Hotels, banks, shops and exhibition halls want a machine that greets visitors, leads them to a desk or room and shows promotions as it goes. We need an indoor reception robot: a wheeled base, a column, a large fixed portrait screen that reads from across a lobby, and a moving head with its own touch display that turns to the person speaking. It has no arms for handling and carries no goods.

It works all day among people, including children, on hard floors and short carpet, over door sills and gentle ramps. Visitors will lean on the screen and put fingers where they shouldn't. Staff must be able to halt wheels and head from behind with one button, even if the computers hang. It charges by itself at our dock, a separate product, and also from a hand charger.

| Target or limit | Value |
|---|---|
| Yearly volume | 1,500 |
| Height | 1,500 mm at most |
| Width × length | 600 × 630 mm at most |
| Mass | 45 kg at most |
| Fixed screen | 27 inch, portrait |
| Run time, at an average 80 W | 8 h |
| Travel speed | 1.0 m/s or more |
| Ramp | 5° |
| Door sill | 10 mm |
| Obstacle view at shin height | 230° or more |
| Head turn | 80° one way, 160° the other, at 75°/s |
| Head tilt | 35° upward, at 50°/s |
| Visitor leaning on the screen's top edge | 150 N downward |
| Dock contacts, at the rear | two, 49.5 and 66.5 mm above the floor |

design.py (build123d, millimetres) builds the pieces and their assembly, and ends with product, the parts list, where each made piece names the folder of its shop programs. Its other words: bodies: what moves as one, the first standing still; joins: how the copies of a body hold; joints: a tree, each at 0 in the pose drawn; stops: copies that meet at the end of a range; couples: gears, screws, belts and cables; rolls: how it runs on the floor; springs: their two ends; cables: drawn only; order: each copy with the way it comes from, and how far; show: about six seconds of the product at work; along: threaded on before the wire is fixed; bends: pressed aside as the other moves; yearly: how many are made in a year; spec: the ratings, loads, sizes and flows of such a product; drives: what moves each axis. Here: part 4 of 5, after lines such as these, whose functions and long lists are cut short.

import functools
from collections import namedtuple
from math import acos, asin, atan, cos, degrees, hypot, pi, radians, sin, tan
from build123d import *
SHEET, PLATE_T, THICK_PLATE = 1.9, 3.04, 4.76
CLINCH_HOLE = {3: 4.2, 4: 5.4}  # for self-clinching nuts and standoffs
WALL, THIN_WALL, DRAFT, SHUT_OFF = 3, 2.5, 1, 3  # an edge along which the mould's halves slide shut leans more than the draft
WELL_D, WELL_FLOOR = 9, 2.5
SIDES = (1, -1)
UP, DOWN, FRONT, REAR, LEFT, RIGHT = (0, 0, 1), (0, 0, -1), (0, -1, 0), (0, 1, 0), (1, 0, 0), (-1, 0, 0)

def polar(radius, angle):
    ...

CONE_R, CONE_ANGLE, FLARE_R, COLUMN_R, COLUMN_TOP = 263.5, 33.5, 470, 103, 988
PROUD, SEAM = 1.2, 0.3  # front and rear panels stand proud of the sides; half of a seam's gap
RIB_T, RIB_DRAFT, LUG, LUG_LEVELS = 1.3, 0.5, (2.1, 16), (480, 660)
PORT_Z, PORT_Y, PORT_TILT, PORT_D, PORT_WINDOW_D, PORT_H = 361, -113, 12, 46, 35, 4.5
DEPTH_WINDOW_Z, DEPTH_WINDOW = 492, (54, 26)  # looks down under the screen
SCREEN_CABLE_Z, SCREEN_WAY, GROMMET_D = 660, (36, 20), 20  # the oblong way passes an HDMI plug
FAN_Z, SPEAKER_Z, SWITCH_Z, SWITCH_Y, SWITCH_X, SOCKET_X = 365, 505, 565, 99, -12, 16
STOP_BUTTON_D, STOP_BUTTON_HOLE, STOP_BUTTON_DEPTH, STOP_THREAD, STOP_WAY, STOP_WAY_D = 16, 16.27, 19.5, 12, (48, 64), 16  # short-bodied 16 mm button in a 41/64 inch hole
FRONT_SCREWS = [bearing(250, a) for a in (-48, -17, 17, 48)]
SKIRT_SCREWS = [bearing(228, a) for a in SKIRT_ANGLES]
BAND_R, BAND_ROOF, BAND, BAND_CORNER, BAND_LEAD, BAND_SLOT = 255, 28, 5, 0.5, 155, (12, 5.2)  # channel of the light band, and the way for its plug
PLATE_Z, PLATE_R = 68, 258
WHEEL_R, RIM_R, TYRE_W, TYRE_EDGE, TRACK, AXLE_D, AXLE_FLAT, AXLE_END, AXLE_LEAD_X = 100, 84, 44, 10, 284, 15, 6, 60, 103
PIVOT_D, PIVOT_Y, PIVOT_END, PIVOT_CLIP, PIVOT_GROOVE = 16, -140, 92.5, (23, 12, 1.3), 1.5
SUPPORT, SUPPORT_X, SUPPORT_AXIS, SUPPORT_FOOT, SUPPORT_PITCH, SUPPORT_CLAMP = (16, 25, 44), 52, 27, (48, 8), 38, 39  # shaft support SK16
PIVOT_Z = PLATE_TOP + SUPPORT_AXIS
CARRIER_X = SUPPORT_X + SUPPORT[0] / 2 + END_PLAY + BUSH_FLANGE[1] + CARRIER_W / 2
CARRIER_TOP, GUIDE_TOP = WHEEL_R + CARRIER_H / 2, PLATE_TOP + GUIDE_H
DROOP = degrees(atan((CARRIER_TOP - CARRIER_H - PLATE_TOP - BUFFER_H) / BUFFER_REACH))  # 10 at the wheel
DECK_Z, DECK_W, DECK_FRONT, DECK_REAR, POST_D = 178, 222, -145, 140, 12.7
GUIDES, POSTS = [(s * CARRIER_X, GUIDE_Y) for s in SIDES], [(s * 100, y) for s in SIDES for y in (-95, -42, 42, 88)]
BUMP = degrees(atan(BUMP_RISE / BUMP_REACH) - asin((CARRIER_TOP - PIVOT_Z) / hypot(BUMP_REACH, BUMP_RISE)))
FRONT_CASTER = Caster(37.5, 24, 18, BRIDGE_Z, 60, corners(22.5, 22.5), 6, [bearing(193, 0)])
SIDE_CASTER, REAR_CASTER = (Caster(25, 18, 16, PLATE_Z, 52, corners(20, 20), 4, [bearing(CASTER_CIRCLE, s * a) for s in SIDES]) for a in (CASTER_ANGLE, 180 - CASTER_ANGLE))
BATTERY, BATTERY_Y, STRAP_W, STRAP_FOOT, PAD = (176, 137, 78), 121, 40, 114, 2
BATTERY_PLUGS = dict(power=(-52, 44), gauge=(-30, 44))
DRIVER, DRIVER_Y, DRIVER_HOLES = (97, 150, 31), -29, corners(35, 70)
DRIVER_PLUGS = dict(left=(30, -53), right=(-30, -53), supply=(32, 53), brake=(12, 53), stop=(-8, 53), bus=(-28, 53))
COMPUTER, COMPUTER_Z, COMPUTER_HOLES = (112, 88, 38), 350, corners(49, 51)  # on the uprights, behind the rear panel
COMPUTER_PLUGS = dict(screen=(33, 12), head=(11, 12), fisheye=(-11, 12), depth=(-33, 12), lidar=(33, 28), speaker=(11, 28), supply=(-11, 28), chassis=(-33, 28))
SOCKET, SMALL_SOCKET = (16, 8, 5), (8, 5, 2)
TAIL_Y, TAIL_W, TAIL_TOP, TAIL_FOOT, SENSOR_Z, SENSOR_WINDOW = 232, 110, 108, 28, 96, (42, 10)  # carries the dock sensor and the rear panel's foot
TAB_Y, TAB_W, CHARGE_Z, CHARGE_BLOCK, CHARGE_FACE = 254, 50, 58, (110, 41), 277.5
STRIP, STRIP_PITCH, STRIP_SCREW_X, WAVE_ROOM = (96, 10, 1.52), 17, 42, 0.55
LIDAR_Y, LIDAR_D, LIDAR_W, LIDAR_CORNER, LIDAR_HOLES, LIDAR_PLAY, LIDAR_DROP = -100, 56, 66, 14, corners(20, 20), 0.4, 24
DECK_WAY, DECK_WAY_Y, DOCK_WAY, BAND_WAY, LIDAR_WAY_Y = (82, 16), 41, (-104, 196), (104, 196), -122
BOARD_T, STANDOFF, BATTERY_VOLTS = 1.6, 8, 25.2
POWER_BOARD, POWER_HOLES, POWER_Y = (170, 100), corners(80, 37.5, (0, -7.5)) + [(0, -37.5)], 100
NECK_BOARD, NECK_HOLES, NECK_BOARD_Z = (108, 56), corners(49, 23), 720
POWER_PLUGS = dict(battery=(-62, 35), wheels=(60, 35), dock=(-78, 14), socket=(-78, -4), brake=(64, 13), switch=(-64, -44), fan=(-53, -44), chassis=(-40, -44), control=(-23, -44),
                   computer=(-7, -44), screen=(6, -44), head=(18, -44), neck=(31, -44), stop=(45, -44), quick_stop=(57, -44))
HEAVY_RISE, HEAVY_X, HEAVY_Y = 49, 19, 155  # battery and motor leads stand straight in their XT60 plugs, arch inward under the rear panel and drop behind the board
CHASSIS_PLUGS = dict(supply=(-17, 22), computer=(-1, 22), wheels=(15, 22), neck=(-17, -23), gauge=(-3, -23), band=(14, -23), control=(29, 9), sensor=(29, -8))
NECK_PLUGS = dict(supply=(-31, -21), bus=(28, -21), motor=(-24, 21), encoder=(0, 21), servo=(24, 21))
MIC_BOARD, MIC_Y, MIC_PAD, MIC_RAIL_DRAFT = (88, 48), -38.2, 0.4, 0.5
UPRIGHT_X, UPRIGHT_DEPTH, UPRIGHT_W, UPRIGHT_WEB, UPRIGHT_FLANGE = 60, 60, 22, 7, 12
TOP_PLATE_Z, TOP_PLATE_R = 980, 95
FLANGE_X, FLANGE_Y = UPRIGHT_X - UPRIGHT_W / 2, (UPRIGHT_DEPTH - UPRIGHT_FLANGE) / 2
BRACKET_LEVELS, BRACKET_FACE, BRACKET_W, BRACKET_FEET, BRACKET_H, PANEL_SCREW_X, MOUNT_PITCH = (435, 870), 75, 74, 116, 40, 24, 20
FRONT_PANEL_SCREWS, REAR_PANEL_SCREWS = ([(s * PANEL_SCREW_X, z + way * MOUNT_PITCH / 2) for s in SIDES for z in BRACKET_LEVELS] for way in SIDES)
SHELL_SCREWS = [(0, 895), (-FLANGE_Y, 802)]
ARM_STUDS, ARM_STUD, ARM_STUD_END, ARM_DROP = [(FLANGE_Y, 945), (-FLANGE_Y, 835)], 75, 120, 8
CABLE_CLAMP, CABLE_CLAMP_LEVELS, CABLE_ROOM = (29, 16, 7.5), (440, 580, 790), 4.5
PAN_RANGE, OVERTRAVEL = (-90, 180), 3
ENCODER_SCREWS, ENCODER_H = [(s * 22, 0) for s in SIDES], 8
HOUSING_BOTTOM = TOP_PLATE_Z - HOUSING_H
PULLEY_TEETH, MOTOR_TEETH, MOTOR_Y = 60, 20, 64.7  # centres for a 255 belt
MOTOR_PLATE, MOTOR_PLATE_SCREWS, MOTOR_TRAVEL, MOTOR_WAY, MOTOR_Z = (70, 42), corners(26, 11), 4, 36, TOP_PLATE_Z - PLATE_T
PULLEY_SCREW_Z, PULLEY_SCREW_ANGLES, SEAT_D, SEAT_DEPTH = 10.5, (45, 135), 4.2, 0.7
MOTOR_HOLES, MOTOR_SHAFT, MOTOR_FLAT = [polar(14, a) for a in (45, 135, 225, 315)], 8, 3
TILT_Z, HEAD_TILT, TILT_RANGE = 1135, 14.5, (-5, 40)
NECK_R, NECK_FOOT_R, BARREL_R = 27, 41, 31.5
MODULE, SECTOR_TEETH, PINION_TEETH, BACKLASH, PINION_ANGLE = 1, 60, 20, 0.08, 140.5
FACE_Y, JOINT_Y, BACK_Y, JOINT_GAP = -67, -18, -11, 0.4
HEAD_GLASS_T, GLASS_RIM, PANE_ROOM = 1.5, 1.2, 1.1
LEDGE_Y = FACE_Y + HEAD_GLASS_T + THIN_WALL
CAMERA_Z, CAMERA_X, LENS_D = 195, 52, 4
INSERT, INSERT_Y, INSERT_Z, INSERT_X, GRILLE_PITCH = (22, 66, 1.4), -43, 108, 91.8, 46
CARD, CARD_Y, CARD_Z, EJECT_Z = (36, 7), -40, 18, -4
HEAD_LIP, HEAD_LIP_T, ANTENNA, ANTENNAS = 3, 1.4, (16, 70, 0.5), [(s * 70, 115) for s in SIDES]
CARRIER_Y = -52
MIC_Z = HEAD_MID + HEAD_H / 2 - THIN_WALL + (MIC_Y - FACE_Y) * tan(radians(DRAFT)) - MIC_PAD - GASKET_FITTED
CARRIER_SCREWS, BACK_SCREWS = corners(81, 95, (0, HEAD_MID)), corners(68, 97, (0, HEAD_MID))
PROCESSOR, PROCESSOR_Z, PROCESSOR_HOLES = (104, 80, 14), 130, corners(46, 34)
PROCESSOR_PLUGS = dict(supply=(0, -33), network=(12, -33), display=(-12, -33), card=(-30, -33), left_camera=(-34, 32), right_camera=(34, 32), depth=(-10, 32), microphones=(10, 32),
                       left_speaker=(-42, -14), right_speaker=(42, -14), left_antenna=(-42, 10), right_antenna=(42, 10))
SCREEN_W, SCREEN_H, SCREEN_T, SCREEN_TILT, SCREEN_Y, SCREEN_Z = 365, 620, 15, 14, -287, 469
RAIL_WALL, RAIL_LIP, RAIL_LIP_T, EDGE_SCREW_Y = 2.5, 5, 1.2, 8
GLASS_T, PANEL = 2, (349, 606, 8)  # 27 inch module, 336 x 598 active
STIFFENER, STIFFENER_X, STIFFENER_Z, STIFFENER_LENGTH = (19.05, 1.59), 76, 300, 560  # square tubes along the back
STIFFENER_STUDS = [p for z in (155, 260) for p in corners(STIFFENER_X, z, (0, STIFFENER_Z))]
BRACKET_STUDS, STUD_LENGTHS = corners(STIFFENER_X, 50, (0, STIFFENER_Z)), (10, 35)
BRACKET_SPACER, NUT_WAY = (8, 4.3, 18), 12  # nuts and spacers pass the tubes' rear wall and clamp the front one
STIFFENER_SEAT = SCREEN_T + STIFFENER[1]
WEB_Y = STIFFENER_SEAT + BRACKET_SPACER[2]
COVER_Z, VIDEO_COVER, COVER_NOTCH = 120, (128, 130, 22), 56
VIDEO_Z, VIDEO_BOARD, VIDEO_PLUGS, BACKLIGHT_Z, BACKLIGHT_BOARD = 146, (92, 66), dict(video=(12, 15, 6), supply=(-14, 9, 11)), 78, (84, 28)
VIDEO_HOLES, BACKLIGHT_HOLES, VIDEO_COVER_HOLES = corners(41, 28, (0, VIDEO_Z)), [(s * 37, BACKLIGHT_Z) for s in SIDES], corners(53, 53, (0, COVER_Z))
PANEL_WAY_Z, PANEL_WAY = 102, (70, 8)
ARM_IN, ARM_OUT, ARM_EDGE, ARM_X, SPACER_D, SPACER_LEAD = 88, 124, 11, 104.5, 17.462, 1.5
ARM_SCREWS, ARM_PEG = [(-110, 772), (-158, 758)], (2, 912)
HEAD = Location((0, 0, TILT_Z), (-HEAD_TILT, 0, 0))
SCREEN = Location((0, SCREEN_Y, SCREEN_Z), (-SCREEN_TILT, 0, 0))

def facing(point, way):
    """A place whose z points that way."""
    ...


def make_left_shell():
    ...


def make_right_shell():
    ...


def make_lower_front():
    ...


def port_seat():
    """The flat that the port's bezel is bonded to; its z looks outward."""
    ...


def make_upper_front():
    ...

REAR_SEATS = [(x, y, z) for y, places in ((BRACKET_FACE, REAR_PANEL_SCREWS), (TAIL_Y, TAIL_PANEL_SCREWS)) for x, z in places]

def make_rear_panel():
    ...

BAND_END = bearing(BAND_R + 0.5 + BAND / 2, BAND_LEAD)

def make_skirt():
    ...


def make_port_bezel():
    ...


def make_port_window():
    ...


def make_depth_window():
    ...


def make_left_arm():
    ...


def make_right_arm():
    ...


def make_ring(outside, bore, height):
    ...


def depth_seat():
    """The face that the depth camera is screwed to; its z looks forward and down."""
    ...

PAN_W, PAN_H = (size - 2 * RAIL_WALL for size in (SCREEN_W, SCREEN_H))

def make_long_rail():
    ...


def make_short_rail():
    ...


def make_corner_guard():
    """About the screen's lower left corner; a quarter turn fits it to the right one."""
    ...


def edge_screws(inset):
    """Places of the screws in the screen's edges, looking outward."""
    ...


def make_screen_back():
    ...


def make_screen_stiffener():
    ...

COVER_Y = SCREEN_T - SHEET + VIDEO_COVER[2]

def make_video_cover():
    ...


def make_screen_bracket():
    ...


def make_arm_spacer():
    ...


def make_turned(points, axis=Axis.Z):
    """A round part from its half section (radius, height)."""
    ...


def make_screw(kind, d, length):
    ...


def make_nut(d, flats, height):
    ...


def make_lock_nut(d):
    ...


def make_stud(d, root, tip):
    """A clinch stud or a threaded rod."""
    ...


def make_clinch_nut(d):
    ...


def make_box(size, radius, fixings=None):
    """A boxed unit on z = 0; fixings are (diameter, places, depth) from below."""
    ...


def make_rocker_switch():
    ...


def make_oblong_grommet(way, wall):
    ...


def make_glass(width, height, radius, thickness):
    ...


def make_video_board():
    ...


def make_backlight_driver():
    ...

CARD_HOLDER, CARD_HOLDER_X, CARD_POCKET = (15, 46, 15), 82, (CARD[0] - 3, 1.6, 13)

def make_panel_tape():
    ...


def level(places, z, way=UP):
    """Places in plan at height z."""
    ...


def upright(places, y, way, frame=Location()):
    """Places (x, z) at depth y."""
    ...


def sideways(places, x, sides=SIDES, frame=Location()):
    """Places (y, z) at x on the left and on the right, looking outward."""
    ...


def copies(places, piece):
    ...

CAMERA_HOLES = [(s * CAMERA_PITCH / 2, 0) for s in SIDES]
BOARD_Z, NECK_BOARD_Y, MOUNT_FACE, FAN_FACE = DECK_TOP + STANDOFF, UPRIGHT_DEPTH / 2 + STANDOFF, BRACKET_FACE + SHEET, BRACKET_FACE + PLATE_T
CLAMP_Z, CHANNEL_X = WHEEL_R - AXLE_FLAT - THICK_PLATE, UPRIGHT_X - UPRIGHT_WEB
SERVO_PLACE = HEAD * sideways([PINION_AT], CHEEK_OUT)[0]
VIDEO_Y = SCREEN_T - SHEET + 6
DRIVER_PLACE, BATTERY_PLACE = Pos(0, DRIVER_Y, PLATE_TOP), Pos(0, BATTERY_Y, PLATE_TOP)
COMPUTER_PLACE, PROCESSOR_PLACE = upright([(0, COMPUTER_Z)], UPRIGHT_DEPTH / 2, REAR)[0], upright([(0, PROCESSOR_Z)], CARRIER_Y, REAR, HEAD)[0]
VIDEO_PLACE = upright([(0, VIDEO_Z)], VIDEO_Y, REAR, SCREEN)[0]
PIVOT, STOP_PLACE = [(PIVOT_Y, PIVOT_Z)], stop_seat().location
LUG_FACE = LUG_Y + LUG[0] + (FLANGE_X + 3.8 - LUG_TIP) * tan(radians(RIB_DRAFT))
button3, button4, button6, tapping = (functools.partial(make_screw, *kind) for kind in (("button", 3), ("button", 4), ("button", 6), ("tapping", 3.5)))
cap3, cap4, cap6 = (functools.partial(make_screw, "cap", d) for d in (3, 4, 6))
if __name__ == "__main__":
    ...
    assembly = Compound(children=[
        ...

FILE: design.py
        *copies(upright(ANTENNAS, BACK_Y - THIN_WALL, FRONT, HEAD), make_box(ANTENNA, 1)),  # Antenna
        *copies(upright(BACK_SCREWS, CARRIER_Y + WELL_FLOOR, REAR, HEAD), cap3(8)),  # Head back screw
        # body shells
        Location() * make_lower_front(),  # Lower front-1
        *copies(level(FRONT_SCREWS, PLATE_Z, DOWN), tapping(13)),  # Lower front screw
        Location() * make_upper_front(),  # Upper front-1
        *copies(upright(FRONT_PANEL_SCREWS, SHEET - BRACKET_FACE, REAR), tapping(13)),  # Upper front screw
        port_seat().location * make_port_window(),  # Port window-1
        port_seat().location * make_port_bezel(),  # Port bezel-1
        Pos(0, 0, DEPTH_WINDOW_Z) * make_depth_window(),  # Depth window-1
        upright([(0, SCREEN_CABLE_Z)], WALL - PROUD - COLUMN_R + 0.6, FRONT)[0] * Rot(0, 0, 90) * make_oblong_grommet(SCREEN_WAY, WALL + 0.6),  # Body grommet-1
        Location() * make_left_shell(),  # Left shell-1
        Location() * make_right_shell(),  # Right shell-1
        *copies(sideways(SHELL_SCREWS, UPRIGHT_X + WELL_FLOOR), cap4(10)),  # Shell screw
        *copies(upright([(s * FLANGE_X, z) for s in SIDES for z in LUG_LEVELS], LUG_FACE, REAR), button4(10)),  # Lug screw
        Location() * make_rear_panel(),  # Rear panel-1
        *copies([facing((x, y + WELL_FLOOR, z), REAR) for x, y, z in REAR_SEATS], button4(8)),  # Rear panel screw
        upright([(SWITCH_X, SWITCH_Z)], SWITCH_Y, REAR)[0] * make_rocker_switch(),  # Power switch-1
        facing((SOCKET_X, SWITCH_Y, SWITCH_Z), REAR) * make_turned([(0, -13), (3.25, -13), (3.25, -8), (4, -8), (4, 0), (5, 0), (5, 2), (2.8, 2), (2.8, -6), (0, -6)]),  # Charge socket-1
        facing((SOCKET_X, SWITCH_Y - 2, SWITCH_Z), FRONT) * make_nut(8, 13, 4),  # Socket nut-1
        Location() * make_skirt(),  # Skirt-1
        *copies(level(SKIRT_SCREWS, PLATE_Z - WELL_FLOOR, DOWN), button4(8)),  # Skirt screw
        Pos(0, 0, BAND_ROOF - BAND) * make_ring(2 * (BAND_R + BAND) + 1, 2 * BAND_R + 1, BAND),  # Light band-1
        # large screen
        *copies([SCREEN * Pos(0, 0, SCREEN_H / 2) * Rot(0, a, 0) * Pos(-SCREEN_W / 2, 0, 0) for a in (0, 180)], make_long_rail()),  # Long rail
        *copies([SCREEN * Pos(0, 0, SCREEN_H / 2) * Rot(0, a, 0) * Pos(-SCREEN_H / 2, 0, 0) for a in (90, 270)], make_short_rail()),  # Short rail
        *copies([SCREEN * p for p in edge_screws(0)], make_screw("sunk", 3, 6)),  # Edge screw
        *copies([SCREEN * Pos(s * SCREEN_W / 2, 0, 0) * Rot(0, a, 0) for s, a in ((1, 0), (-1, 90))], make_corner_guard()),  # Corner guard
        upright([(0, SCREEN_H / 2)], RAIL_LIP_T, REAR, SCREEN)[0] * make_glass(PAN_W - 2 * PANE_ROOM, PAN_H - 2 * PANE_ROOM, 1, GLASS_T),  # Screen glass-1
        upright([(0, SCREEN_H / 2)], RAIL_LIP_T + GLASS_T, REAR, SCREEN)[0] * make_box(PANEL, 1),  # Screen panel-1
        upright([(0, SCREEN_H / 2)], SCREEN_T - SHEET, FRONT, SCREEN)[0] * make_panel_tape(),  # Panel tape-1
        SCREEN * make_screen_back(),  # Screen back-1
        *copies([SCREEN * p * Rot(180, 0, 0) for p in edge_screws(RAIL_WALL + SHEET)], make_clinch_nut(3)),  # Edge nut
        *copies(upright(STIFFENER_STUDS, SCREEN_T - SHEET, REAR, SCREEN), make_stud(4, 0, STUD_LENGTHS[0])),  # Stiffener stud
        *copies(upright(BRACKET_STUDS, SCREEN_T - SHEET, REAR, SCREEN), make_stud(4, 0, STUD_LENGTHS[1])),  # Bracket stud
        *copies([SCREEN * Pos(s * STIFFENER_X, SCREEN_T + STIFFENER[0] / 2, STIFFENER_Z) for s in SIDES], make_screen_stiffener()),  # Screen stiffener
        *copies(upright(VIDEO_HOLES + BACKLIGHT_HOLES, SCREEN_T - SHEET, REAR, SCREEN), make_ring(CLINCH_HOLE[3], 3, 6)),  # Video standoff
        *copies(upright(VIDEO_COVER_HOLES, SCREEN_T - SHEET, REAR, SCREEN), make_ring(CLINCH_HOLE[3], 3, VIDEO_COVER[2])),  # Cover standoff
        VIDEO_PLACE * make_video_board(),  # Video board-1
        upright([(0, BACKLIGHT_Z)], VIDEO_Y, REAR, SCREEN)[0] * make_backlight_driver(),  # Backlight driver-1
        SCREEN * Pos(0, 0, COVER_Z) * make_video_cover(),  # Video cover-1
        *copies(upright(VIDEO_HOLES + BACKLIGHT_HOLES, VIDEO_Y + BOARD_T, REAR, SCREEN) + upright(VIDEO_COVER_HOLES, COVER_Y + SHEET, REAR, SCREEN), button3(6)),  # Video screw
        SCREEN * make_screen_bracket(),  # Screen bracket-1
        *copies(upright(BRACKET_STUDS, STIFFENER_SEAT, REAR, SCREEN), make_ring(*BRACKET_SPACER)),  # Bracket spacer
        *copies(upright(STIFFENER_STUDS, STIFFENER_SEAT, REAR, SCREEN) + upright(BRACKET_STUDS, WEB_Y + THICK_PLATE, REAR, SCREEN), make_lock_nut(4)),  # Screen nut
        *copies(sideways(ARM_STUDS, ARM_STUD_END), make_stud(6, 0, -ARM_STUD)),  # Arm stud
        *copies(sideways(ARM_STUDS, UPRIGHT_X), make_arm_spacer()),  # Arm spacer
        *copies(sideways(ARM_STUDS, ARM_X + THICK_PLATE), make_ring(12, 6.4, 1.6)),  # Arm washer
        *copies(sideways(ARM_STUDS, ARM_X + THICK_PLATE + 1.6), make_lock_nut(6)),  # Arm nut
        Location() * make_left_arm(),  # Left arm-1
        Location() * make_right_arm(),  # Right arm-1
        *copies(sideways(ARM_SCREWS, ARM_X + THICK_PLATE + WELL_FLOOR), button3(6)),  # Arm screw
    ])


# ---------------------------------------------------------------- product
def named(piece, *numbers):
    """Copies of a piece: the first so many, or those from one number to another."""
    first, last = (1, *numbers)[-2:] if numbers else (1, 1)
    return [f"{piece}-{k}" for k in range(first, last + 1)]


def spot(frame, *point):
    return list((frame * Pos(*point)).position)


def way_of(frame, *way):
    return list(Vector(spot(frame, *way)) - frame.position)


def made(name, material, finish, **more):
    return {name: {"folder": name.lower().replace(" ", "_"), "material": material, "finish": finish, **more}}


def unit(name, finish, grams, material=None, **more):
    return {"bought": name, "finish": finish, "grams": grams, **({"material": material} if material else {}), **more}


def thread(d, start, end, male=False, pitch=None):
    return {"male": male, "d": d, "pitch": pitch or {3: 0.5, 4: 0.7}[d], "from": list(start), "to": list(end)}


def tapped(places, depth):
    return [thread(3, (x, y, 0), (x, y, depth)) for x, y in places]


def put(names, way=None, travel=40, **more):
    return {"put": [names] if isinstance(names, str) else names, **({"from": list(way), "travel": travel} if way else {}), **more}


def screwed(names, way):
    return put(names, way, 25)


def group(name, steps, way, travel):
    return [{"group": name, "steps": steps}, put("@" + name, way, travel)]


def lead(d, finish, *route):
    """A cable through corners that are rounded to four diameters; a body's name holds for the corners after it."""
    stops, on = [], "base"
    for item in route:
        if isinstance(item, str):
            on = item
        else:
            stops.append((on, Vector(*item)))
    runs = [b - a for (_, a), (_, b) in zip(stops, stops[1:])]
    through = [(stops[0][0], stops[0][1], runs[0])]
    for k, (on, corner) in enumerate(stops[1:-1]):
        before, after = runs[k], runs[k + 1]
        reach = min(4 * d * tan(radians(before.get_angle(after)) / 2) + 1, before.length * (0.48 if k else 0.95), after.length * (0.48 if k < len(runs) - 2 else 0.95))
        through += [(on, corner - before.normalized() * reach, before), (on, corner + after.normalized() * reach, after)]
    through.append((*stops[-1], runs[-1]))
    return {"d": d, "finish": finish, "through": [[on, list(point), list(way.normalized())] for on, point, way in through]}


def power_plug(name, rise=0):
    x, y = POWER_PLUGS[name]
    return x, POWER_Y + y, BOARD_Z + BOARD_T + rise


def chassis_plug(name, rise=0):
    return *CHASSIS_PLUGS[name], BOARD_Z + BOARD_T + rise


def neck_plug(name, rise=0):
    x, z = NECK_PLUGS[name]
    return -x, NECK_BOARD_Y + BOARD_T + rise, NECK_BOARD_Z + z


def in_head(*points):
    return ["head", *[spot(HEAD, *point) for point in points]]


def up_the_channel(side, y, top):
    """Into the channel of an upright, and up through its cable clamps."""
    x = side * (CHANNEL_X - CABLE_CLAMP[2] / 2)
    return [(side * 28, y, 280), (x, y, 395), (x, y, top)]


def up_the_neck(x, y):
    """Through the pan shaft, which gives 200 of free length to twist, and out at the top of the barrel."""
    return [(x, y, 890), "neck", (x, y, TILT_Z - 30), (x, y, TILT_Z + BARREL_R + 6)]


def to_the_screen(plug):
    """Out through the body's grommet, and down into its socket on the video board."""
    x, _, height = VIDEO_PLUGS[plug]
    side, socket = (1 if x < 0 else -1), lambda up, out=0: spot(VIDEO_PLACE, x, VIDEO_BOARD[1] / 2 + up, BOARD_T + height / 2 + out)
    z = SCREEN_CABLE_Z + 6 * side
    return [(side * 24, -9, 640), (0, -35, z), (0, -135, z), socket(75, 50), socket(55), socket(-8)]


def from_computer(plug, drop=40):
    x, z = COMPUTER_PLUGS[plug]
    return [spot(COMPUTER_PLACE, x, down - COMPUTER[1] / 2, z) for down in (SOCKET[2], -drop)]


def into(place, plugs, plug, top, rise, depth=SOCKET[2]):
    """Down into a socket on the top of a unit."""
    return [spot(place, *plugs[plug], top + z) for z in (rise, -depth)]


def into_driver(plug, rise=45):
    return into(DRIVER_PLACE, DRIVER_PLUGS, plug, DRIVER[2], rise)


def into_battery(plug, rise):
    return into(BATTERY_PLACE, BATTERY_PLUGS, plug, BATTERY[2], rise)


def into_processor(plug, rise=12):
    return into(PROCESSOR_PLACE, PROCESSOR_PLUGS, plug, 7, rise, SMALL_SOCKET[2])


def behind_the_board(plug, side, down_to):
    """Out of a plug on the power board, and over its rear edge."""
    top = power_plug(plug, HEAVY_RISE)
    return [power_plug(plug), top, *[(side * HEAVY_X, HEAVY_Y, z) for z in (top[2], down_to)]]


def down_the_deck(x, rise=228, under=166):
    return [(x, DECK_WAY_Y, rise), (x, DECK_WAY_Y, under)]


SILVER, GREY, DARK, BLACK = "#c9cbce paint", "#8d8e90 paint", "#5f6062 paint", "#1c1c1d plastic"
MATT_BLACK = "#232324 paint"
HUB_MOTOR = "8 inch brushless hub servo motor 24 V 150 W, 3.5 N m, 7 peak, with encoder, Hall sensors and thermistor"
LARGE_CASTER, SMALL_CASTER = "swivel caster 75 mm, polyurethane, plate 45 x 45", "swivel caster 50 mm, polyurethane, plate 40 x 40"
GEARMOTOR = "geared DC motor 36 mm 12 V 15 W, 27:1, 0.4 N m, 0.9 peak, with encoder"
SERVO_UNIT, ENCODER = "geared bus servo 12 V 77:1, 0.75 N m, 1.8 peak, with absolute encoder", "hollow-shaft magnetic absolute encoder 5 V, bore 25"
STOP_UNIT = "latching emergency stop button 16 mm, short body, with screw-on 30 mm head, 2 NC contacts, 30 V 3 A"
POLES = [(1, "red rubber"), (-1, "black rubber")]
HEAD_BACKWARD, HEAD_FORWARD = (way_of(HEAD, *way) for way in (REAR, FRONT))
SCREEN_BACKWARD, SCREEN_FORWARD, SCREEN_UP, SCREEN_DOWN = (way_of(SCREEN, *way) for way in (REAR, FRONT, UP, DOWN))
STOP_OUTWARD, STOP_INWARD, STOP_TERMINALS = way_of(STOP_PLACE, *UP), way_of(STOP_PLACE, *DOWN), spot(STOP_PLACE, 6.5, 0, 3 - STOP_BUTTON_DEPTH)
WHEEL_SIDES = [("left", 1, LEFT), ("right", 2, RIGHT)]
CASTERS = [(name, k, caster, place) for name, caster in (("front", FRONT_CASTER), ("side", SIDE_CASTER), ("rear", REAR_CASTER)) for k, place in enumerate(caster.places, 1)]
BODY_PLASTIC = "ABS V0"  # the shells are the fire enclosure of battery and power board
STANDARD = {
    "ISO7380 M3x6": ["Board screw", "Camera screw", "Speaker screw", "Pin screw", "Web screw", "Video screw", "Arm screw"], "ISO7380 M3x8": ["Strip screw", "Processor screw", "Motor screw", "Sensor screw", "Lidar screw"],
    "ISO7380 M3x18": ["Fan screw"], "ISO7380 M4x6": ["Strap screw", "Mount screw"],
    "ISO7380 M4x8": ["Side caster screw", "Rear caster screw", "Lidar plate screw", "Driver screw", "Tail screw", "Fan plate screw", "Motor plate screw", "Rear panel screw", "Skirt screw"], "ISO7380 M4x10": ["Bracket screw", "Computer screw", "Lug screw"],
    "ISO7380 M6x8": ["Front caster screw"], "ISO7380 M6x16": ["Post foot screw", "Deck screw", "Axle screw", "Bridge screw"], "ISO7380 M6x25": ["Spring screw"],
    "ISO4762 M3x8": ["Neck screw", "Head back screw"], "ISO4762 M3x12": ["Encoder screw"], "ISO4762 M3x14": ["Yoke screw"], "ISO4762 M3x35": ["Servo screw"],
    "ISO4762 M4x8": ["Stop dog"], "ISO4762 M4x10": ["Shell screw"], "ISO4762 M4x12": ["Housing screw"], "ISO4762 M4x20": ["Pan stop screw", "Support clamp screw"], "ISO4762 M5x10": ["Tilt stop screw"],
    "ISO4762 M5x14": ["Support screw"], "ISO4762 M6x16": ["Upright screw"], "ROD M6x75": ["Arm stud"], "ISO7089 M6": ["Arm washer"], "DIN6799 12": ["Pivot clip"],
    "ISO10642 M3x6": ["Edge screw"], "ISO10642 M3x10": ["Disc screw"], "ISO4026 M3x4": ["Pinion screw"], "ISO4026 M3x5": ["Motor pulley screw"], "ISO4026 M4x6": ["Pulley screw"],
    "CLINCH M3": ["Edge nut", "Carrier nut"], "CLINCH M4": ["Bracket nut"], "ISO10511 M4": ["Screen nut"], "ISO7040 M5": ["Tilt stop nut"], "ISO7040 M6": ["Arm nut"], "DIN137 M3": ["Strip washer"],
    "TAPPING 2.9x9.5": ["Carrier screw"], "TAPPING 3.5x13": ["Block screw", "Slot floor screw", "Slot roof screw", "Cap screw", "Lower front screw", "Upper front screw"],
    "ISO4032 M3": ["Strip nut"], "ISO4035 M8x1": ["Socket nut"], "JACK 5.5x2.1": ["Charge socket"], "SWITCH rocker": ["Power switch"], "STUD M4x10": ["Stiffener stud"], "STUD M4x35": ["Bracket stud"],
    "STANDOFF M3x6": ["Video standoff"], "STANDOFF M3x22": ["Cover standoff"], "BEARING 6805": ["Pan bearing inner ring", "Pan bearing outer ring"],
}
SCREEN_CLINCHES = named("Stiffener stud", 8) + named("Bracket stud", 4) + named("Video standoff", 6) + named("Cover standoff", 4)


def carrier_steps(side, k, out):
    post = group(side + " post", [put(f"Guide post-{k}"), put(f"Buffer ring-{k + 2}", DOWN, 60)], UP, 60)
    bushes = [put(f"Pivot bush-{2 * k - 1}", out, 15), put(f"Pivot bush-{2 * k}", -Vector(out), 15)]
    return [put(f"Shaft support-{k}", out, 55), *group(side + " carrier", [put(f"Axle carrier-{k}"), *bushes, *post, put(f"Buffer ring-{k}", DOWN, 10)], out, 40), put(f"Pivot clip-{k}", UP, 25)]


def wheel_steps(k):
    pair = (2 * k - 1, 2 * k)
    motor = [f"Hub stator-{k}", f"Hub rotor-{k}", f"Tyre-{k}", *named("Hub bearing inner ring", *pair), *named("Hub bearing outer ring", *pair)]
    return [put(motor, DOWN, 210), put(f"Axle clamp-{k}", DOWN), screwed(named("Axle screw", *pair), DOWN)]


product = {
    "name": "Reception robot with a 27 inch screen",
    "yearly": 1500,
    "pieces": {
        **made("Skirt", BODY_PLASTIC, "#343435 plastic"), **made("Lower front", BODY_PLASTIC, SILVER), **made("Upper front", BODY_PLASTIC, SILVER), **made("Left shell", BODY_PLASTIC, GREY), **made("Right shell", BODY_PLASTIC, GREY),
        **made("Rear panel", BODY_PLASTIC, GREY), **made("Slot floor", BODY_PLASTIC, "#3a3b3d plastic"), **made("Slot roof", BODY_PLASTIC, "#3a3b3d plastic"), **made("Shoulder cap", BODY_PLASTIC, "#4a4b4d paint"),
        **made("Port bezel", "ABS", "#d4d6d8 paint"), **made("Port window", "acrylic", "#38383a plastic"), **made("Depth window", "acrylic", BLACK),
        **made("Left arm", "ABS", "#dedfe0 paint"), **made("Right arm", "ABS", "#dedfe0 paint"), **made("Neck cover", "PC-ABS", DARK), **made("Head frame", "PC-ABS", "#77787a paint"),
        **made("Head back", "PC-ABS", "#77787a paint"), **made("Side insert", "ABS", "#3c3c3e plastic"), **made("Charge block", "PC-ABS V0", BLACK),
        **made("Base plate", "mild steel S235", "black paint"), **made("Battery strap", "steel DC01", "zinc steel"), **made("Panel bracket", "steel DC01", "zinc steel"),
        **made("Camera mount", "steel DC01", "zinc steel"), **made("Fan plate", "steel DC01", "zinc steel"), **made("Screen bracket", "mild steel S235", "dark grey paint"),
        **made("Caster bridge", "mild steel S235", "black paint"), **made("Bridge post", "aluminium 6061-T6", "aluminium"), **made("Pivot shaft", "stainless steel 303", "stainless steel"),
        **made("Tail bracket", "steel DC01", "zinc steel"), **made("Motor plate", "steel DC01", "zinc steel"), **made("Inner spacer", "aluminium 6061-T6", "aluminium"),
        **made("Screen stiffener", "aluminium 6063-T6", "#2c2c2e paint"), **made("Chin flap", "rubber EPDM", "black rubber"), **made("Corner guard", "rubber EPDM", "black rubber"), **made("Lidar plate", "aluminium 5052-H32", "aluminium"),
        **made("Deck", "aluminium 6061-T6", "aluminium"), **made("Top plate", "aluminium 6061-T6", "aluminium"), **made("Head carrier", "aluminium 5052-H32", "aluminium"),
        **made("Tilt bracket", "steel DC01", MATT_BLACK), **made("Screen back", "aluminium 5052-H32", "#2c2c2e paint"), **made("Video cover", "aluminium 5052-H32", "#2c2c2e paint"),
        **made("Charge strip", "brass C260", "nickel"), **made("Microphone gasket", "foam", "black rubber"), **made("Glass tape", "foam", "black rubber"),
        **made("Upright", "aluminium 6063-T6", "aluminium"), **made("Long rail", "aluminium 6063-T6", MATT_BLACK), **made("Short rail", "aluminium 6063-T6", MATT_BLACK),
        **made("Axle carrier", "aluminium 6061-T6", "aluminium"), **made("Yoke", "aluminium 6061-T6", "aluminium"), **made("Guide post", "stainless steel 303", "stainless steel"),
        **made("Deck post", "aluminium 6061-T6", "aluminium"), **made("Bump stop", "aluminium 6061-T6", "aluminium"), **made("Arm spacer", "aluminium 6061-T6", "aluminium"), **made("Suspension spring", "spring steel", "blackened steel"),
        **made("Pan housing", "aluminium 6061-T6", "aluminium"), **made("Bearing spacer", "aluminium 6061-T6", "aluminium"), **made("Pan shaft", "steel C45", "blackened steel"),
        **made("Pan pulley", "aluminium 6061-T6", "aluminium"), **made("Tilt pin", "stainless steel 303", "stainless steel"), **made("Tilt sector", "steel C45", "blackened steel"),
        **made("Stop disc", "steel C45", "blackened steel"), **made("Axle clamp", "steel C45", "zinc steel"), **made("Pan stop", "aluminium 6061-T6", "aluminium"), **made("Tilt pinion", "brass C360", "brass"),
        **{k: v for name in ("Power board", "Chassis board", "Neck board", "Microphone board") for k, v in made(name, "FR4", "green plastic").items()},
        **{piece: {"bought": name} for name, pieces in STANDARD.items() for piece in pieces},
        "Hub stator": unit(HUB_MOTOR, "copper", 1500, "steel C45"), "Hub rotor": unit(HUB_MOTOR, MATT_BLACK, 1200, "aluminium A380"), "Tyre": unit(HUB_MOTOR, "black rubber", 440, "rubber"),
        "Hub bearing inner ring": unit(HUB_MOTOR, "steel", 10), "Hub bearing outer ring": unit(HUB_MOTOR, "steel", 20),
        "Front caster plate": unit(LARGE_CASTER, "zinc steel", 100), "Front caster fork": unit(LARGE_CASTER, "zinc steel", 85), "Front caster wheel": unit(LARGE_CASTER, "#2a2a2a plastic", 95),
        **{f"{name} caster {part}": unit(SMALL_CASTER, finish, grams) for name in ("Side", "Rear") for part, finish, grams in (("plate", "zinc steel", 80), ("fork", "zinc steel", 55), ("wheel", "#2a2a2a plastic", 40))},
        "Shaft support": unit("shaft support SK16", "aluminium", 45, "aluminium 6063-T6", threads=[thread(4, (0, 0.75, SUPPORT_CLAMP), (0, SUPPORT[1] / 2, SUPPORT_CLAMP))]),
        "Pivot bush": unit("flanged plain bush 16 x 18 x 12", "#3a3a3a plastic", 1.3, "PA6-GF30"), "Buffer ring": unit("rubber buffer ring 9.6 x 18 x 5", "black rubber", 1, "rubber"),
        "Spring washer": unit("mudguard washer 6.4 x 30 x 1.5", "zinc steel", 8, "steel DC01"),
        "Battery": unit("lithium battery pack 7S9P 25.2 V 30 Ah with 30 A protection board, thermistor and SMBus gauge", "#2456a8 plastic", 3500),
        "Battery pad": unit("self-adhesive foam pad 3 mm", "black rubber", 2, "foam"),
        "Wheel driver": unit("dual hub servo driver 24 V 2 x 15 A, CAN, with 24 V quick-stop input and lock-out under 18 V", MATT_BLACK, 430), "Navigation computer": unit("navigation computer 24 V 15 W with amplifier", "aluminium", 520),
        "Dock sensor": unit("infrared dock receiver and range sensor 3.3 V", BLACK, 10, threads=tapped(CAMERA_HOLES, 6)),
        "Lidar": unit("2D lidar 5 V 2 W", BLACK, 170, threads=tapped(LIDAR_HOLES, 7)),
        "Board standoff": unit("hex standoff M3 x 8, male-female", "brass", 1.5, threads=[thread(3, (0, 0, 0), (0, 0, -4.5), True), thread(3, (0, 0, STANDOFF), (0, 0, 1.5))]),
        "Fisheye camera": unit("fisheye camera module USB 5 V", BLACK, 35, threads=tapped(CAMERA_HOLES, 6)),
        "Floor depth camera": unit("short-range depth camera module USB 5 V", BLACK, 20, threads=tapped(CAMERA_HOLES, 6)),

        "Colour camera": unit("colour camera module 3.3 V (12 MP or wide angle)", BLACK, 4), "Face depth camera": unit("depth camera module USB 5 V", BLACK, 18),
        "Fan": unit("fan 60 x 15, 12 V 1.5 W", BLACK, 35), "Body speaker": unit("loudspeaker 52 mm 4 ohm 10 W", "blackened steel", 110), "Head speaker": unit("boxed loudspeaker 4 ohm 2 W", BLACK, 16),
        "Circlip": unit("circlip DIN 471 25 x 1.2", "blackened steel", 2, "spring steel", flexible=True),
        "Pan motor": unit(GEARMOTOR, "steel", 310, threads=tapped(MOTOR_HOLES, -7)), "Pan motor shaft": unit(GEARMOTOR, "steel", 15),
        "Motor pulley": unit("timing pulley 3GT, 20 teeth, bore 8", "aluminium", 9, threads=[thread(3, (0, 8, -5), (0, MOTOR_SHAFT / 2, -5))]),
        "Belt": unit("timing belt 255-3GT-6", "black rubber", 4, "rubber"),
        "Pan encoder": unit(ENCODER, BLACK, 16), "Pan encoder ring": unit(ENCODER, "steel", 14),
        "Stop button": unit(STOP_UNIT, BLACK, 14, threads=[thread(STOP_BUTTON_D, (0, 0, 0), (0, 0, -STOP_THREAD), True, 1)]), "Stop button knob": unit(STOP_UNIT, "#c4161c plastic", 3),
        "Stop button nut": unit("panel nut M16 x 1", "nickel", 3, threads=[thread(STOP_BUTTON_D, (0, 0, 0), (0, 0, 3), pitch=1)]),
        "Tilt bearing inner ring": unit("flanged ball bearing F688ZZ", "steel", 1.5), "Tilt bearing outer ring": unit("flanged ball bearing F688ZZ", "steel", 3),
        "Pin washer": unit("wave washer 8.2 x 10.4, 1.3 free", "steel", 0.1, "stainless spring steel 301", flexible=True),
        "Card holder": unit("SIM card holder with tray and ejector", BLACK, 9), "Card tray": unit("SIM card holder with tray and ejector", "#77787a paint", 1),
        "Antenna": unit("self-adhesive flexible antenna (4G or Wi-Fi) with U.FL lead", BLACK, 1),
        "Tilt servo": unit(SERVO_UNIT, BLACK, 76), "Tilt servo shaft": unit(SERVO_UNIT, "steel", 6),
        "Head glass": unit("toughened cover glass 180.4 x 270.4 x 1.5", "#0c0c0d plastic", 180, "glass"), "Head display": unit("10.1 inch LCD touch module 3.3 V 3 W", "steel", 190),
        "Processor module": unit("main processor module with 4G, Wi-Fi and audio codec, 12 V 10 W", "aluminium", 130, threads=tapped(PROCESSOR_HOLES, 6)),
        "Light band": unit("self-adhesive LED strip in a PVC diffuser, 5 V 5 W", "#bcd8ff plastic", 90, "PVC"),
        "Body grommet": unit("oblong rubber grommet 36 x 20 x 3.6", "black rubber", 3, "rubber"), "Top grommet": unit("rubber grommet 16 x 4.8", "black rubber", 1.5, "rubber"),
        "Bracket spacer": unit("spacer 4.3 x 8 x 18", "aluminium", 2, "aluminium 6061-T6"),
        "Plate grommet": unit("rubber grommet 20 x 4.8", "black rubber", 2, "rubber"), "Cable sleeve": unit("nylon tube 5/8 x 1/2 inch", "white plastic", 16, "PA6"),
        "Deck edging": unit("rubber edge strip for 4.8 plate, cut to 180", "black rubber", 5, "rubber"), "Cable clamp": unit("self-adhesive nylon cable clamp 29 x 16", "white plastic", 2, "PA6"),
        "Screen glass": unit("toughened cover glass 357.8 x 612.8 x 2", "#5c463d plastic", 1100, "glass"), "Screen panel": unit("27 inch LCD module 12 V 4 W with LED backlight 16 W", "steel", 2600),
        "Panel tape": unit("double-sided foam tape 20 x 1.9", "black rubber", 12, "foam"), "Video board": unit("HDMI to LVDS video board 12 V 2 W", "green plastic", 55),
        "Backlight driver": unit("LED backlight driver board 12 V, gives 16 W, with enable input", "green plastic", 25),
    },
    "bodies": {
        "base": ["Base plate-1"],
        **{f"{side} carrier": [f"Axle carrier-{k}", f"Axle clamp-{k}", f"Hub stator-{k}", *[n for piece in ("Pivot bush", "Axle screw", "Hub bearing inner ring") for n in named(piece, 2 * k - 1, 2 * k)]] for side, k, _ in WHEEL_SIDES},
        **{f"{side} wheel": [f"Hub rotor-{k}", f"Tyre-{k}", *named("Hub bearing outer ring", 2 * k - 1, 2 * k)] for side, k, _ in WHEEL_SIDES},
        **{f"{name} caster {part} {k}": [f"{name.title()} caster {part}-{k}"] for part in ("fork", "wheel") for name, k, _, _ in CASTERS},
        "neck": ["Pan shaft-1", "Inner spacer-1", "Circlip-1", "Pan pulley-1", "Stop dog-1", "Pan encoder ring-1", "Cable sleeve-1", "Yoke-1", "Tilt sector-1", "Stop disc-1",
                 *[n for piece in ("Pan bearing inner ring", "Pulley screw", "Tilt bearing outer ring", "Neck cover") for n in named(piece, 2)],
                 *named("Yoke screw", 4), *named("Disc screw", 8), *named("Neck screw", 4)],
        "pan motor": ["Pan motor shaft-1", "Motor pulley-1", "Motor pulley screw-1"],
        "head": ["Tilt bracket-1", "Tilt stop screw-1", "Tilt stop nut-1", "Tilt servo-1", "Head frame-1", "Glass tape-1", "Head glass-1", "Head display-1", "Face depth camera-1", *named("Microphone gasket", 6), "Microphone board-1",
                 "Head carrier-1", "Processor module-1", "Head back-1", "Chin flap-1", "Card holder-1", "Card tray-1",
                 *[n for piece in ("Tilt pin", "Pin washer", "Tilt bearing inner ring", "Colour camera", "Side insert", "Head speaker", "Antenna") for n in named(piece, 2)],
                 *[n for piece in ("Pin screw", "Servo screw", "Carrier screw", "Carrier nut", "Web screw", "Processor screw", "Head back screw") for n in named(piece, 4)]],
        "tilt pinion": ["Tilt servo shaft-1", "Tilt pinion-1", "Pinion screw-1"],
    },
    "joins": [  # screws in metal go in with medium thread-locker, on the chassis and both head axes; that is left out here
        *[[f"Pivot bush-{n}", f"Axle carrier-{(n + 1) // 2}", "press"] for n in range(1, 5)], *[[n, "Pivot shaft-1", "clamp"] for n in named("Shaft support", 2)],
        *[[f"Buffer ring-{n + 1}", f"Guide post-{n % 2 + 1}", "press"] for n in range(4)],  # stretched on by hand
        ["Battery pad-1", "Battery strap-1", "glue"], ["Pan encoder ring-1", "Pan shaft-1", "glue"], ["Cable sleeve-1", "Pan shaft-1", "glue"], ["Light band-1", "Skirt-1", "glue"], ["Power switch-1", "Rear panel-1", "snap"],
        ["Pan bearing inner ring-2", "Pan shaft-1", "press"], *[[n, "Yoke-1", "press"] for n in named("Tilt bearing outer ring", 2)],
        ["Card holder-1", "Head carrier-1", "glue"], *[[n, "Head back-1", "glue"] for n in named("Antenna", 2)],
        *[[n, "Head frame-1", "glue"] for n in ("Glass tape-1", "Face depth camera-1", "Chin flap-1", *named("Colour camera", 2), *named("Side insert", 2))],
        ["Head glass-1", "Glass tape-1", "glue"], ["Head display-1", "Head glass-1", "glue"], *[[n, "Microphone board-1", "glue"] for n in named("Microphone gasket", 6)], *[[n, "Head carrier-1", "glue"] for n in named("Head speaker", 2)],
        *[[n, "Upper front-1", "glue"] for n in ("Port window-1", "Port bezel-1", "Depth window-1")],
        *[[n, "Screen back-1", "press"] for n in SCREEN_CLINCHES + named("Edge nut", 14)], *[[n, "Head carrier-1", "press"] for n in named("Carrier nut", 4)],
        *[[f"Bracket nut-{n}", f"Panel bracket-{k}", "press"] for n, k in enumerate((1, 1, 3, 3, 3, 4, 3, 4), 1)], *[[f"Cable clamp-{n + 1}", f"Upright-{n // 3 + 1}", "glue"] for n in range(6)],
        ["Panel tape-1", "Screen back-1", "glue"], ["Panel tape-1", "Screen panel-1", "glue"], ["Screen glass-1", "Screen panel-1", "glue"],
        *[[f"Corner guard-{k}", rail, "glue"] for k, rail in ((1, "Long rail-2"), (1, "Short rail-2"), (2, "Long rail-1"), (2, "Short rail-2"))],
    ],
    "joints": [  # the fan, the lidar's scanner, the rocker and the stop button's knob move too, and are drawn at rest
        *[{"name": f"{side} suspension", "type": "hinge", "on": "base", "moves": f"{side} carrier", "at": [out[0] * CARRIER_X, PIVOT_Y, PIVOT_Z], "axis": LEFT, "range": [-DROOP, BUMP]} for side, _, out in WHEEL_SIDES],
        *[{"name": f"{side} wheel", "type": "hinge", "on": f"{side} carrier", "moves": f"{side} wheel", "at": [out[0] * TRACK / 2, 0, WHEEL_R], "axis": LEFT} for side, _, out in WHEEL_SIDES],
        *[{"name": f"{name} caster swivel {k}", "type": "hinge", "on": "base", "moves": f"{name} caster fork {k}", "at": [x, y, caster.height - 10], "axis": UP} for name, k, caster, (x, y) in CASTERS],
        *[{"name": f"{name} caster wheel {k}", "type": "hinge", "on": f"{name} caster fork {k}", "moves": f"{name} caster wheel {k}", "at": [x, y + caster.trail, caster.radius], "axis": LEFT}
          for name, k, caster, (x, y) in CASTERS],
        {"name": "head pan", "type": "hinge", "on": "base", "moves": "neck", "at": [0, 0, TOP_PLATE_Z], "axis": UP, "range": PAN_RANGE},
        {"name": "pan motor", "type": "hinge", "on": "base", "moves": "pan motor", "at": [0, MOTOR_Y, MOTOR_Z], "axis": UP},
        {"name": "head tilt", "type": "hinge", "on": "neck", "moves": "head", "at": [0, 0, TILT_Z], "axis": RIGHT, "range": [end - HEAD_TILT for end in TILT_RANGE]},
        {"name": "tilt pinion", "type": "hinge", "on": "head", "moves": "tilt pinion", "at": list(SERVO_PLACE.position), "axis": RIGHT},
    ],
    "stops": [{"joint": f"{side} suspension", "at": at, "between": [f"Axle carrier-{k}", f"{stop}-{k}"]} for side, k, _ in WHEEL_SIDES for at, stop in ((-DROOP, "Buffer ring"), (BUMP, "Bump stop"))],
    "bends": [[f"Buffer ring-{k + 2}", f"Axle carrier-{k}"] for _, k, _ in WHEEL_SIDES],
    "couples": [{"follows": "pan motor", "drive": "head pan", "between": ["Motor pulley-1", "Pan pulley-1"], "belt": "Belt-1"},
                {"follows": "tilt pinion", "drive": "head tilt", "ratio": SECTOR_TEETH / PINION_TEETH, "between": ["Tilt pinion-1", "Tilt sector-1"]}],
    "springs": [{"copy": f"Suspension spring-{k}", "from": ["left carrier" if x > 0 else "right carrier", [x, y, CARRIER_TOP]], "to": ["base", [x, y, GUIDE_TOP]]} for k, (x, y) in enumerate(GUIDES, 1)],
    "rolls": {"along": FRONT, "wheels": [["left wheel", "Tyre-1"], ["right wheel", "Tyre-2"], *[[f"{name} caster wheel {k}", f"{name.title()} caster wheel-{k}"] for name, k, _, _ in CASTERS]]},
    "drives": [  # hard stops lie 3 degrees beyond both head ranges; without power, relays short the hub motors' phases, which brakes them, and the head sinks onto its stop
        *[{"joint": f"{side} wheel", "by": [f"Hub stator-{k}", f"Hub rotor-{k}"], "rated": 3.5, "peak": 7, "speed": 690} for side, k, _ in WHEEL_SIDES],
        {"joint": "head pan", "by": ["Pan motor-1", "Pan motor shaft-1"], "rated": 1, "peak": 2.5, "speed": 90},
        {"joint": "head tilt", "by": ["Tilt servo-1", "Tilt servo shaft-1"], "rated": 2, "peak": 5, "speed": 60},
    ],
    # Rails, all from the power board:
    #   battery  25.2 V, 30 A fuse   the pack; its gauge tells the chassis board charge, current and temperature
    #   charge   29.4 V, 10 A fuse   7 A from the dock strips or 3.5 A from the socket, each through two ideal diodes in series (0.25 W each), so that one failed short leaves them dead;
    #                                the chassis board senses which, and won't drive on the socket
    #   system   25.2 V, 5 A fuse    30 A relay K1: navigation computer and both converters; closing the rocker pulls it in for a second, and from then on only the chassis board holds it
    #   motors   25.2 V, 28 A peak   30 A relay K2, behind K1: wheel driver, and neck board behind a 3 A fuse. The chassis board first fills the rail for 0.3 s, through a transistor,
    #                                a 0.3 A resettable fuse and 15 ohm, and K2 can only close on a filled rail; with both off, the rail bleeds to zero
    #   12 V, 5 A                    screen and its backlight, head processor, fan: 3.3 A; the backlight is off on the dock
    #   5 V, 2 A                     chassis board, dock sensor and light band
    # Stop button: one contact tells the chassis board. The other feeds the wheel driver's quick-stop input, the filling path and K2's coil, so that without any program:
    #   at once   the driver brakes the wheels
    #   0.6 s     the wheels have stopped, and a timer opens K2, which a capacitor has held so long
    #   then      the brake relays K3 and K4 short the phases, but only once the motors' rail is under 15 V and the driver is dead
    #   1.8 s     if that rail is still up (K2 welded), the timer opens K1; so does the chassis board, which reads the rail back. K1 stays open until the rocker is switched off and on.
    # Hub motors (phases, Hall sensors, encoder, thermistor): wheel driver, through the axles; a second lead takes their phases to K3 and K4.
    # Pan motor, pan encoder, tilt servo: neck board. Wheel driver and neck board: CAN from the chassis board.
    # Lidar, fisheye, floor depth camera, body speaker, video: navigation computer. Display, head cameras, microphones, head speakers, card, antennas: processor module.
    "cables": [  # each lead is one round line from plug to plug; its cores, plugs and ring terminals are left out
        lead(7, "red rubber", *behind_the_board("battery", -1, 196), *into_battery("power", 32)),
        lead(7, "red rubber", *behind_the_board("wheels", 1, 165), (32, 100, 165), *into_driver("supply", 61)),
        lead(5, "black rubber", power_plug("brake"), power_plug("brake", 46), *down_the_deck(10, 238), *into_driver("brake", 36)),
        lead(3, "yellow rubber", power_plug("quick_stop"), power_plug("quick_stop", 56), *down_the_deck(0, 248), *into_driver("stop", 36)),
        *[lead(6, "black rubber", f"{side} carrier", (s * AXLE_LEAD_X, 0, WHEEL_R + 2), (s * AXLE_LEAD_X, 0, 142), "base", (s * 42, -44, 142), *into_driver(side, 38)) for side, s in (("left", 1), ("right", -1))],
        *[lead(2.5, colour, (-STRIP_SCREW_X, CHARGE_FACE - 6.5, CHARGE_Z + s * STRIP_PITCH / 2 - 2), (-STRIP_SCREW_X, 250, 52 + 3 * s), (-85, 232, 52 + 3 * s), (DOCK_WAY[0] + 2 * s, DOCK_WAY[1], 52 + 3 * s),
               (DOCK_WAY[0] + 2 * s, DOCK_WAY[1], 100), (2 * s - 98, 150, 165), (2 * s - 96, 143, 195), *[(x, y + 2 * s, z) for x, y, z in (power_plug("dock", 36), power_plug("dock"))]) for s, colour in POLES],
        lead(4, "black rubber", power_plug("socket"), power_plug("socket", 40), (SOCKET_X, 15, 275), (SOCKET_X, 15, SWITCH_Z), (SOCKET_X, SWITCH_Y - 13, SWITCH_Z)),
        lead(3, "black rubber", power_plug("switch"), power_plug("switch", 40), (SWITCH_X, 15, 275), (SWITCH_X, 15, SWITCH_Z), (SWITCH_X, SWITCH_Y - 17, SWITCH_Z)),
        *[lead(1.5, colour, *[(x + s, y, z) for x, y, z in (power_plug("fan"), power_plug("fan", 50), (-22, 84, 305), (-22, 84, FAN_Z - 30))]) for s, colour in POLES],
        lead(3.5, "red rubber", power_plug("chassis"), power_plug("chassis", 26), chassis_plug("supply", 26), chassis_plug("supply")),
        lead(3.5, "grey rubber", power_plug("control"), power_plug("control", 32), chassis_plug("control", 32), chassis_plug("control")),
        lead(3, "red rubber", *from_computer("supply"), power_plug("computer", 34), power_plug("computer")),
        lead(4, "red rubber", power_plug("screen"), power_plug("screen", 45), *up_the_channel(1, -9, 610), *to_the_screen("supply")),
        # the head's three leads end in plugs under 11 across, which pass the sleeve one after the other
        lead(4, "red rubber", power_plug("head"), power_plug("head", 45), *up_the_channel(1, -3, 820), *up_the_neck(0, -3.5), *in_head((0, -22, 62)), *into_processor("supply", 23)),
        lead(4.5, "blue rubber", *from_computer("head"), *up_the_channel(-1, -3, 820), *up_the_neck(-3.2, 2), *in_head((-12, -16, 54)), *into_processor("network", 25)),
        lead(3.5, "black rubber", neck_plug("servo"), neck_plug("servo", 20), (-20, 58, 800), (3.2, 2, 850), *up_the_neck(3.2, 2), *in_head((12, -22, 60), (25, -28, 80), (55, -31, 80), (55, -31, 60.7))),
        lead(3, "red rubber", power_plug("neck"), power_plug("neck", 45), *up_the_channel(1, 3, 610), (30, 3, 630), (31, 62, 665), neck_plug("supply", 22), neck_plug("supply")),
        lead(3, "yellow rubber", power_plug("stop"), power_plug("stop", 45), *up_the_channel(1, 9, 880), (26, 9, 905), (30, 50, 915), (*STOP_WAY, 950), (*STOP_WAY, STOP_TERMINALS[2]), STOP_TERMINALS),
        lead(4.5, "black rubber", *from_computer("screen", 45), *up_the_channel(-1, -9, 610), *to_the_screen("video")),
        lead(3, "black rubber", *from_computer("fisheye"), (0, -85, 300), (0, -85, PORT_Z - 16)),
        lead(3, "black rubber", *from_computer("depth"), (22, -20, 280), (22, -20, 470), (38, -60, 500), spot(depth_seat().location, 38, 0, 5), spot(depth_seat().location, 23, 0, 5)),
        *[lead(1.5, colour, *[(x + s, y, z) for x, y, z in (*from_computer("speaker"), (0, 20, 270), (0, 20, SPEAKER_Z), (0, FAN_FACE - 18, SPEAKER_Z))]) for s, colour in POLES],
        lead(3, "blue rubber", *from_computer("chassis"), chassis_plug("computer", 40), chassis_plug("computer")),
        lead(3, "black rubber", (0, LIDAR_WAY_Y, DECK_Z + SMALL_SOCKET[2]), (0, LIDAR_WAY_Y, 158), *down_the_deck(-31, 235, 162)[::-1], *from_computer("lidar")[::-1]),
        lead(3, "blue rubber", chassis_plug("wheels"), chassis_plug("wheels", 26), *down_the_deck(-20, 218), *into_driver("bus", 36)),
        lead(3, "blue rubber", chassis_plug("neck"), chassis_plug("neck", 50), *up_the_channel(-1, 3, 610), (-30, 3, 630), (-28, 62, 665), neck_plug("bus", 22), neck_plug("bus")),
        lead(2.5, "grey rubber", chassis_plug("gauge"), chassis_plug("gauge", 36), *down_the_deck(-10), *into_battery("gauge", 15)),
        lead(3, "grey rubber", chassis_plug("sensor"), chassis_plug("sensor", 40), *down_the_deck(20), (12, 195, 164), (0, 195, SENSOR_Z), (0, TAIL_Y, SENSOR_Z)),
        # the band's lead has a loop in the skirt, and is plugged in through the rear panel's opening
        lead(2.5, "white rubber", chassis_plug("band"), chassis_plug("band", 36), *down_the_deck(30), (98, 120, 164), (100, 160, 150), (*BAND_WAY, 100), (*BAND_WAY, 40), (50, 160, 40), (40, 185, 40), (88, 203, 40),
             (*BAND_END, 48), (*BAND_END, BAND_ROOF)),
        lead(4, "black rubber", neck_plug("motor"), neck_plug("motor", 22), (20, 60, 800), (0, MOTOR_Y, 850), (0, MOTOR_Y, MOTOR_Z - 72)),
        lead(3, "grey rubber", neck_plug("encoder"), neck_plug("encoder", 20), (0, 52, 810), (0, 22, 895), (0, 22, HOUSING_BOTTOM - ENCODER_H)),
        lead(1, "orange plastic", *in_head((0, FACE_Y + 6, 78), (0, -36, 78)), *into_processor("display", 9)),
        *[lead(1.5, "orange plastic", *in_head((x, LEDGE_Y + depth, CAMERA_Z - 4), (x, -38, CAMERA_Z - 4)), *into_processor(plug))
          for x, depth, plug in ((CAMERA_X, 8, "left_camera"), (-CAMERA_X, 8, "right_camera"), (14, 9, "depth"))],
        lead(2, "black rubber", *in_head((0, MIC_Y, MIC_Z - BOARD_T), (0, MIC_Y, 180)), *into_processor("microphones")),
        *[lead(1.2, colour, *in_head((s * 73.5, -43, INSERT_Z + pole), (s * 64, -43, INSERT_Z + pole), (s * 58, -34, INSERT_Z + 8 + pole)), *[(x, y, z + pole) for x, y, z in into_processor(side + "_speaker")])
          for side, s in (("left", 1), ("right", -1)) for pole, colour in POLES],
        *[lead(1.2, "grey rubber", *in_head((x, BACK_Y - THIN_WALL - ANTENNA[2], z), (x, -26, z), (x, -26, z + 45)), *into_processor(side + "_antenna", 19)) for side, (x, z) in zip(("left", "right"), ANTENNAS)],
        lead(1, "orange plastic", *in_head((CARD_HOLDER_X, -44, EJECT_Z - 5 + CARD_HOLDER[1]), (CARD_HOLDER_X, -44, 69), (40, -38, 72)), *into_processor("card", 9)),
        lead(1.5, "green rubber", *[spot(SCREEN, x, y, VIDEO_Z) for x, y in ((42, VIDEO_Y + BOARD_T), (42, 29), (55, 29), (55, SCREEN_T))]),  # bonds the screen's case
        lead(1, "orange plastic", *[spot(SCREEN, 0, y, z) for y, z in ((SCREEN_T - 3.8, PANEL_WAY_Z), (28, PANEL_WAY_Z), (28, VIDEO_Z - 28), (VIDEO_Y + BOARD_T, VIDEO_Z - 28))]),
        lead(2, "red rubber", *[spot(SCREEN, -24, y, z) for y, z in ((VIDEO_Y + BOARD_T, VIDEO_Z - 26), (30, VIDEO_Z - 26), (30, BACKLIGHT_Z), (VIDEO_Y + BOARD_T, BACKLIGHT_Z))]),
        lead(2, "white rubber", *[spot(SCREEN, 26, y, z) for y, z in ((VIDEO_Y + BOARD_T, BACKLIGHT_Z), (30, BACKLIGHT_Z), (30, PANEL_WAY_Z), (SCREEN_T - 3.8, PANEL_WAY_Z))]),
    ],
    "order": [
        put("Base plate-1"), put(named("Plate grommet", 2), UP),
        *group("suspension", [put("Pivot shaft-1"), *[step for side, k, out in WHEEL_SIDES for step in carrier_steps(side, k, out)]], UP, 60),
        screwed(named("Support screw", 4), UP), screwed(named("Support clamp screw", 2), FRONT), screwed(named("Post foot screw", 2), DOWN),
        put(named("Suspension spring", 2), UP, 60), put(named("Spring washer", 2), UP, 10), put(named("Spring screw", 2), UP, 30),
        *group("bridge", [put("Caster bridge-1"), put(named("Bridge post", 4), DOWN), screwed(named("Bridge screw", 4), UP)], UP, 60), screwed(named("Bridge screw", 5, 8), DOWN),
        *[put([f"{name.title()} caster {part}-{k}" for part in ("plate", "fork", "wheel")], DOWN, 60) for name, k, _, _ in CASTERS],
        screwed(named("Front caster screw", 4) + named("Side caster screw", 8) + named("Rear caster screw", 8), DOWN),
        *group("charge block", [put("Charge block-1"), put(named("Charge strip", 2), REAR), screwed(named("Strip screw", 4), REAR),
                                put(named("Strip washer", 4), FRONT), screwed(named("Strip nut", 4), FRONT)], REAR, 40),
        screwed(named("Block screw", 2), FRONT),
        put("Wheel driver-1", UP), screwed(named("Driver screw", 4), UP), put("Battery-1", UP),
        *group("strap", [put("Battery strap-1"), put("Battery pad-1", DOWN, 90)], UP, 100), screwed(named("Strap screw", 2), UP),
        *group("tail", [put("Tail bracket-1"), put("Dock sensor-1", REAR), screwed(named("Sensor screw", 2), FRONT)], UP, 40), screwed(named("Tail screw", 2), UP),
        *group("deck", [put("Deck-1"), put("Deck edging-1", UP), put(named("Board standoff", 9), UP), put(["Power board-1", "Chassis board-1"], UP), screwed(named("Board screw", 9), UP),
                        put(named("Upright", 2), UP), screwed(named("Upright screw", 4), DOWN),
                        put(named("Cable clamp", 3), RIGHT, 25), put(named("Cable clamp", 4, 6), LEFT, 25),
                        put(named("Deck post", 8) + named("Bump stop", 2), DOWN), screwed(named("Deck screw", 10), UP), put("Slot floor-1", UP, 60), screwed(named("Slot floor screw", 4), DOWN)], UP, 160),
        screwed(named("Post foot screw", 3, 10), DOWN),
        *wheel_steps(1), *wheel_steps(2), put("Slot roof-1", UP), screwed(named("Slot roof screw", 3), UP),
        *group("front bracket", [put("Panel bracket-1"), put(named("Bracket nut", 2), REAR)], FRONT, 40), put("Panel bracket-2", FRONT), screwed(named("Bracket screw", 4), FRONT),
        *group("cameras", [put("Camera mount-1"), put("Fisheye camera-1", FRONT), put("Floor depth camera-1", list(depth_seat().z_dir)), screwed(named("Camera screw", 2), REAR),
                           screwed(named("Camera screw", 3, 4), list(-depth_seat().z_dir))], FRONT, 40),
        screwed(named("Mount screw", 2), FRONT),
        {"group": "pan shaft", "steps": [put("Pan pulley-1"), screwed("Stop dog-1", DOWN), put("Pan shaft-1", UP, 90),
                                         *[screwed(f"Pulley screw-{k}", (*polar(1, a), 0)) for k, a in enumerate(PULLEY_SCREW_ANGLES, 1)]]},
        {"group": "pan drive", "steps": [put("Motor plate-1"), put(["Pan motor-1", "Pan motor shaft-1"], DOWN), screwed(named("Motor screw", 4), UP), put("Motor pulley-1", UP), screwed("Motor pulley screw-1", REAR)]},
        *group("pan unit", [put("Top plate-1"), put("Top grommet-1", UP, 10), put("@pan shaft", UP, 80),  # the upper bearing is pressed on by its inner ring, and the housing slides over the finished stack
                            put(["Pan bearing inner ring-2", "Pan bearing outer ring-2"], DOWN, 60), put(["Inner spacer-1", "Bearing spacer-1"], DOWN, 55),
                            put(["Pan bearing inner ring-1", "Pan bearing outer ring-1"], DOWN, 25), put("Circlip-1", DOWN, 20), put("Pan housing-1", DOWN, 60), screwed(named("Housing screw", 4), DOWN),
                            put("Pan stop-1", RIGHT, 30), screwed(named("Pan stop screw", 2), DOWN), put(["Pan encoder-1", "Pan encoder ring-1"], DOWN), screwed(named("Encoder screw", 2), DOWN),
                            put("@pan drive", DOWN), screwed(named("Motor plate screw", 4), DOWN),
                            put("Belt-1", in_place="wound")], UP, 90),  # an endless belt, looped over the shaft and tensioned by sliding the motor
        screwed(named("Upright screw", 5, 8), UP),
        *group("cap", [put("Shoulder cap-1"), put("Stop button-1", STOP_OUTWARD), put("Stop button nut-1", STOP_INWARD, 25)], UP, 140), screwed(named("Cap screw", 2), DOWN),
        *group("yoke", [put("Yoke-1"), *[put([f"Tilt bearing {ring} ring-{k}" for ring in ("inner", "outer")], out) for _, k, out in WHEEL_SIDES],
                        put("Tilt sector-1", LEFT), put("Stop disc-1", RIGHT), screwed(named("Disc screw", 4), LEFT), screwed(named("Disc screw", 5, 8), RIGHT)], UP, 30),
        screwed(named("Yoke screw", 4), UP), put("Cable sleeve-1", UP, 210),
        put("Neck cover-1", FRONT, 50), screwed(named("Neck screw", 2), FRONT), put("Neck cover-2", path=[(0, 9, 0), (0, 0, 3), (0, 45, 0)]), screwed(named("Neck screw", 3, 4), REAR),
        put("Stop button knob-1", STOP_OUTWARD, 15),
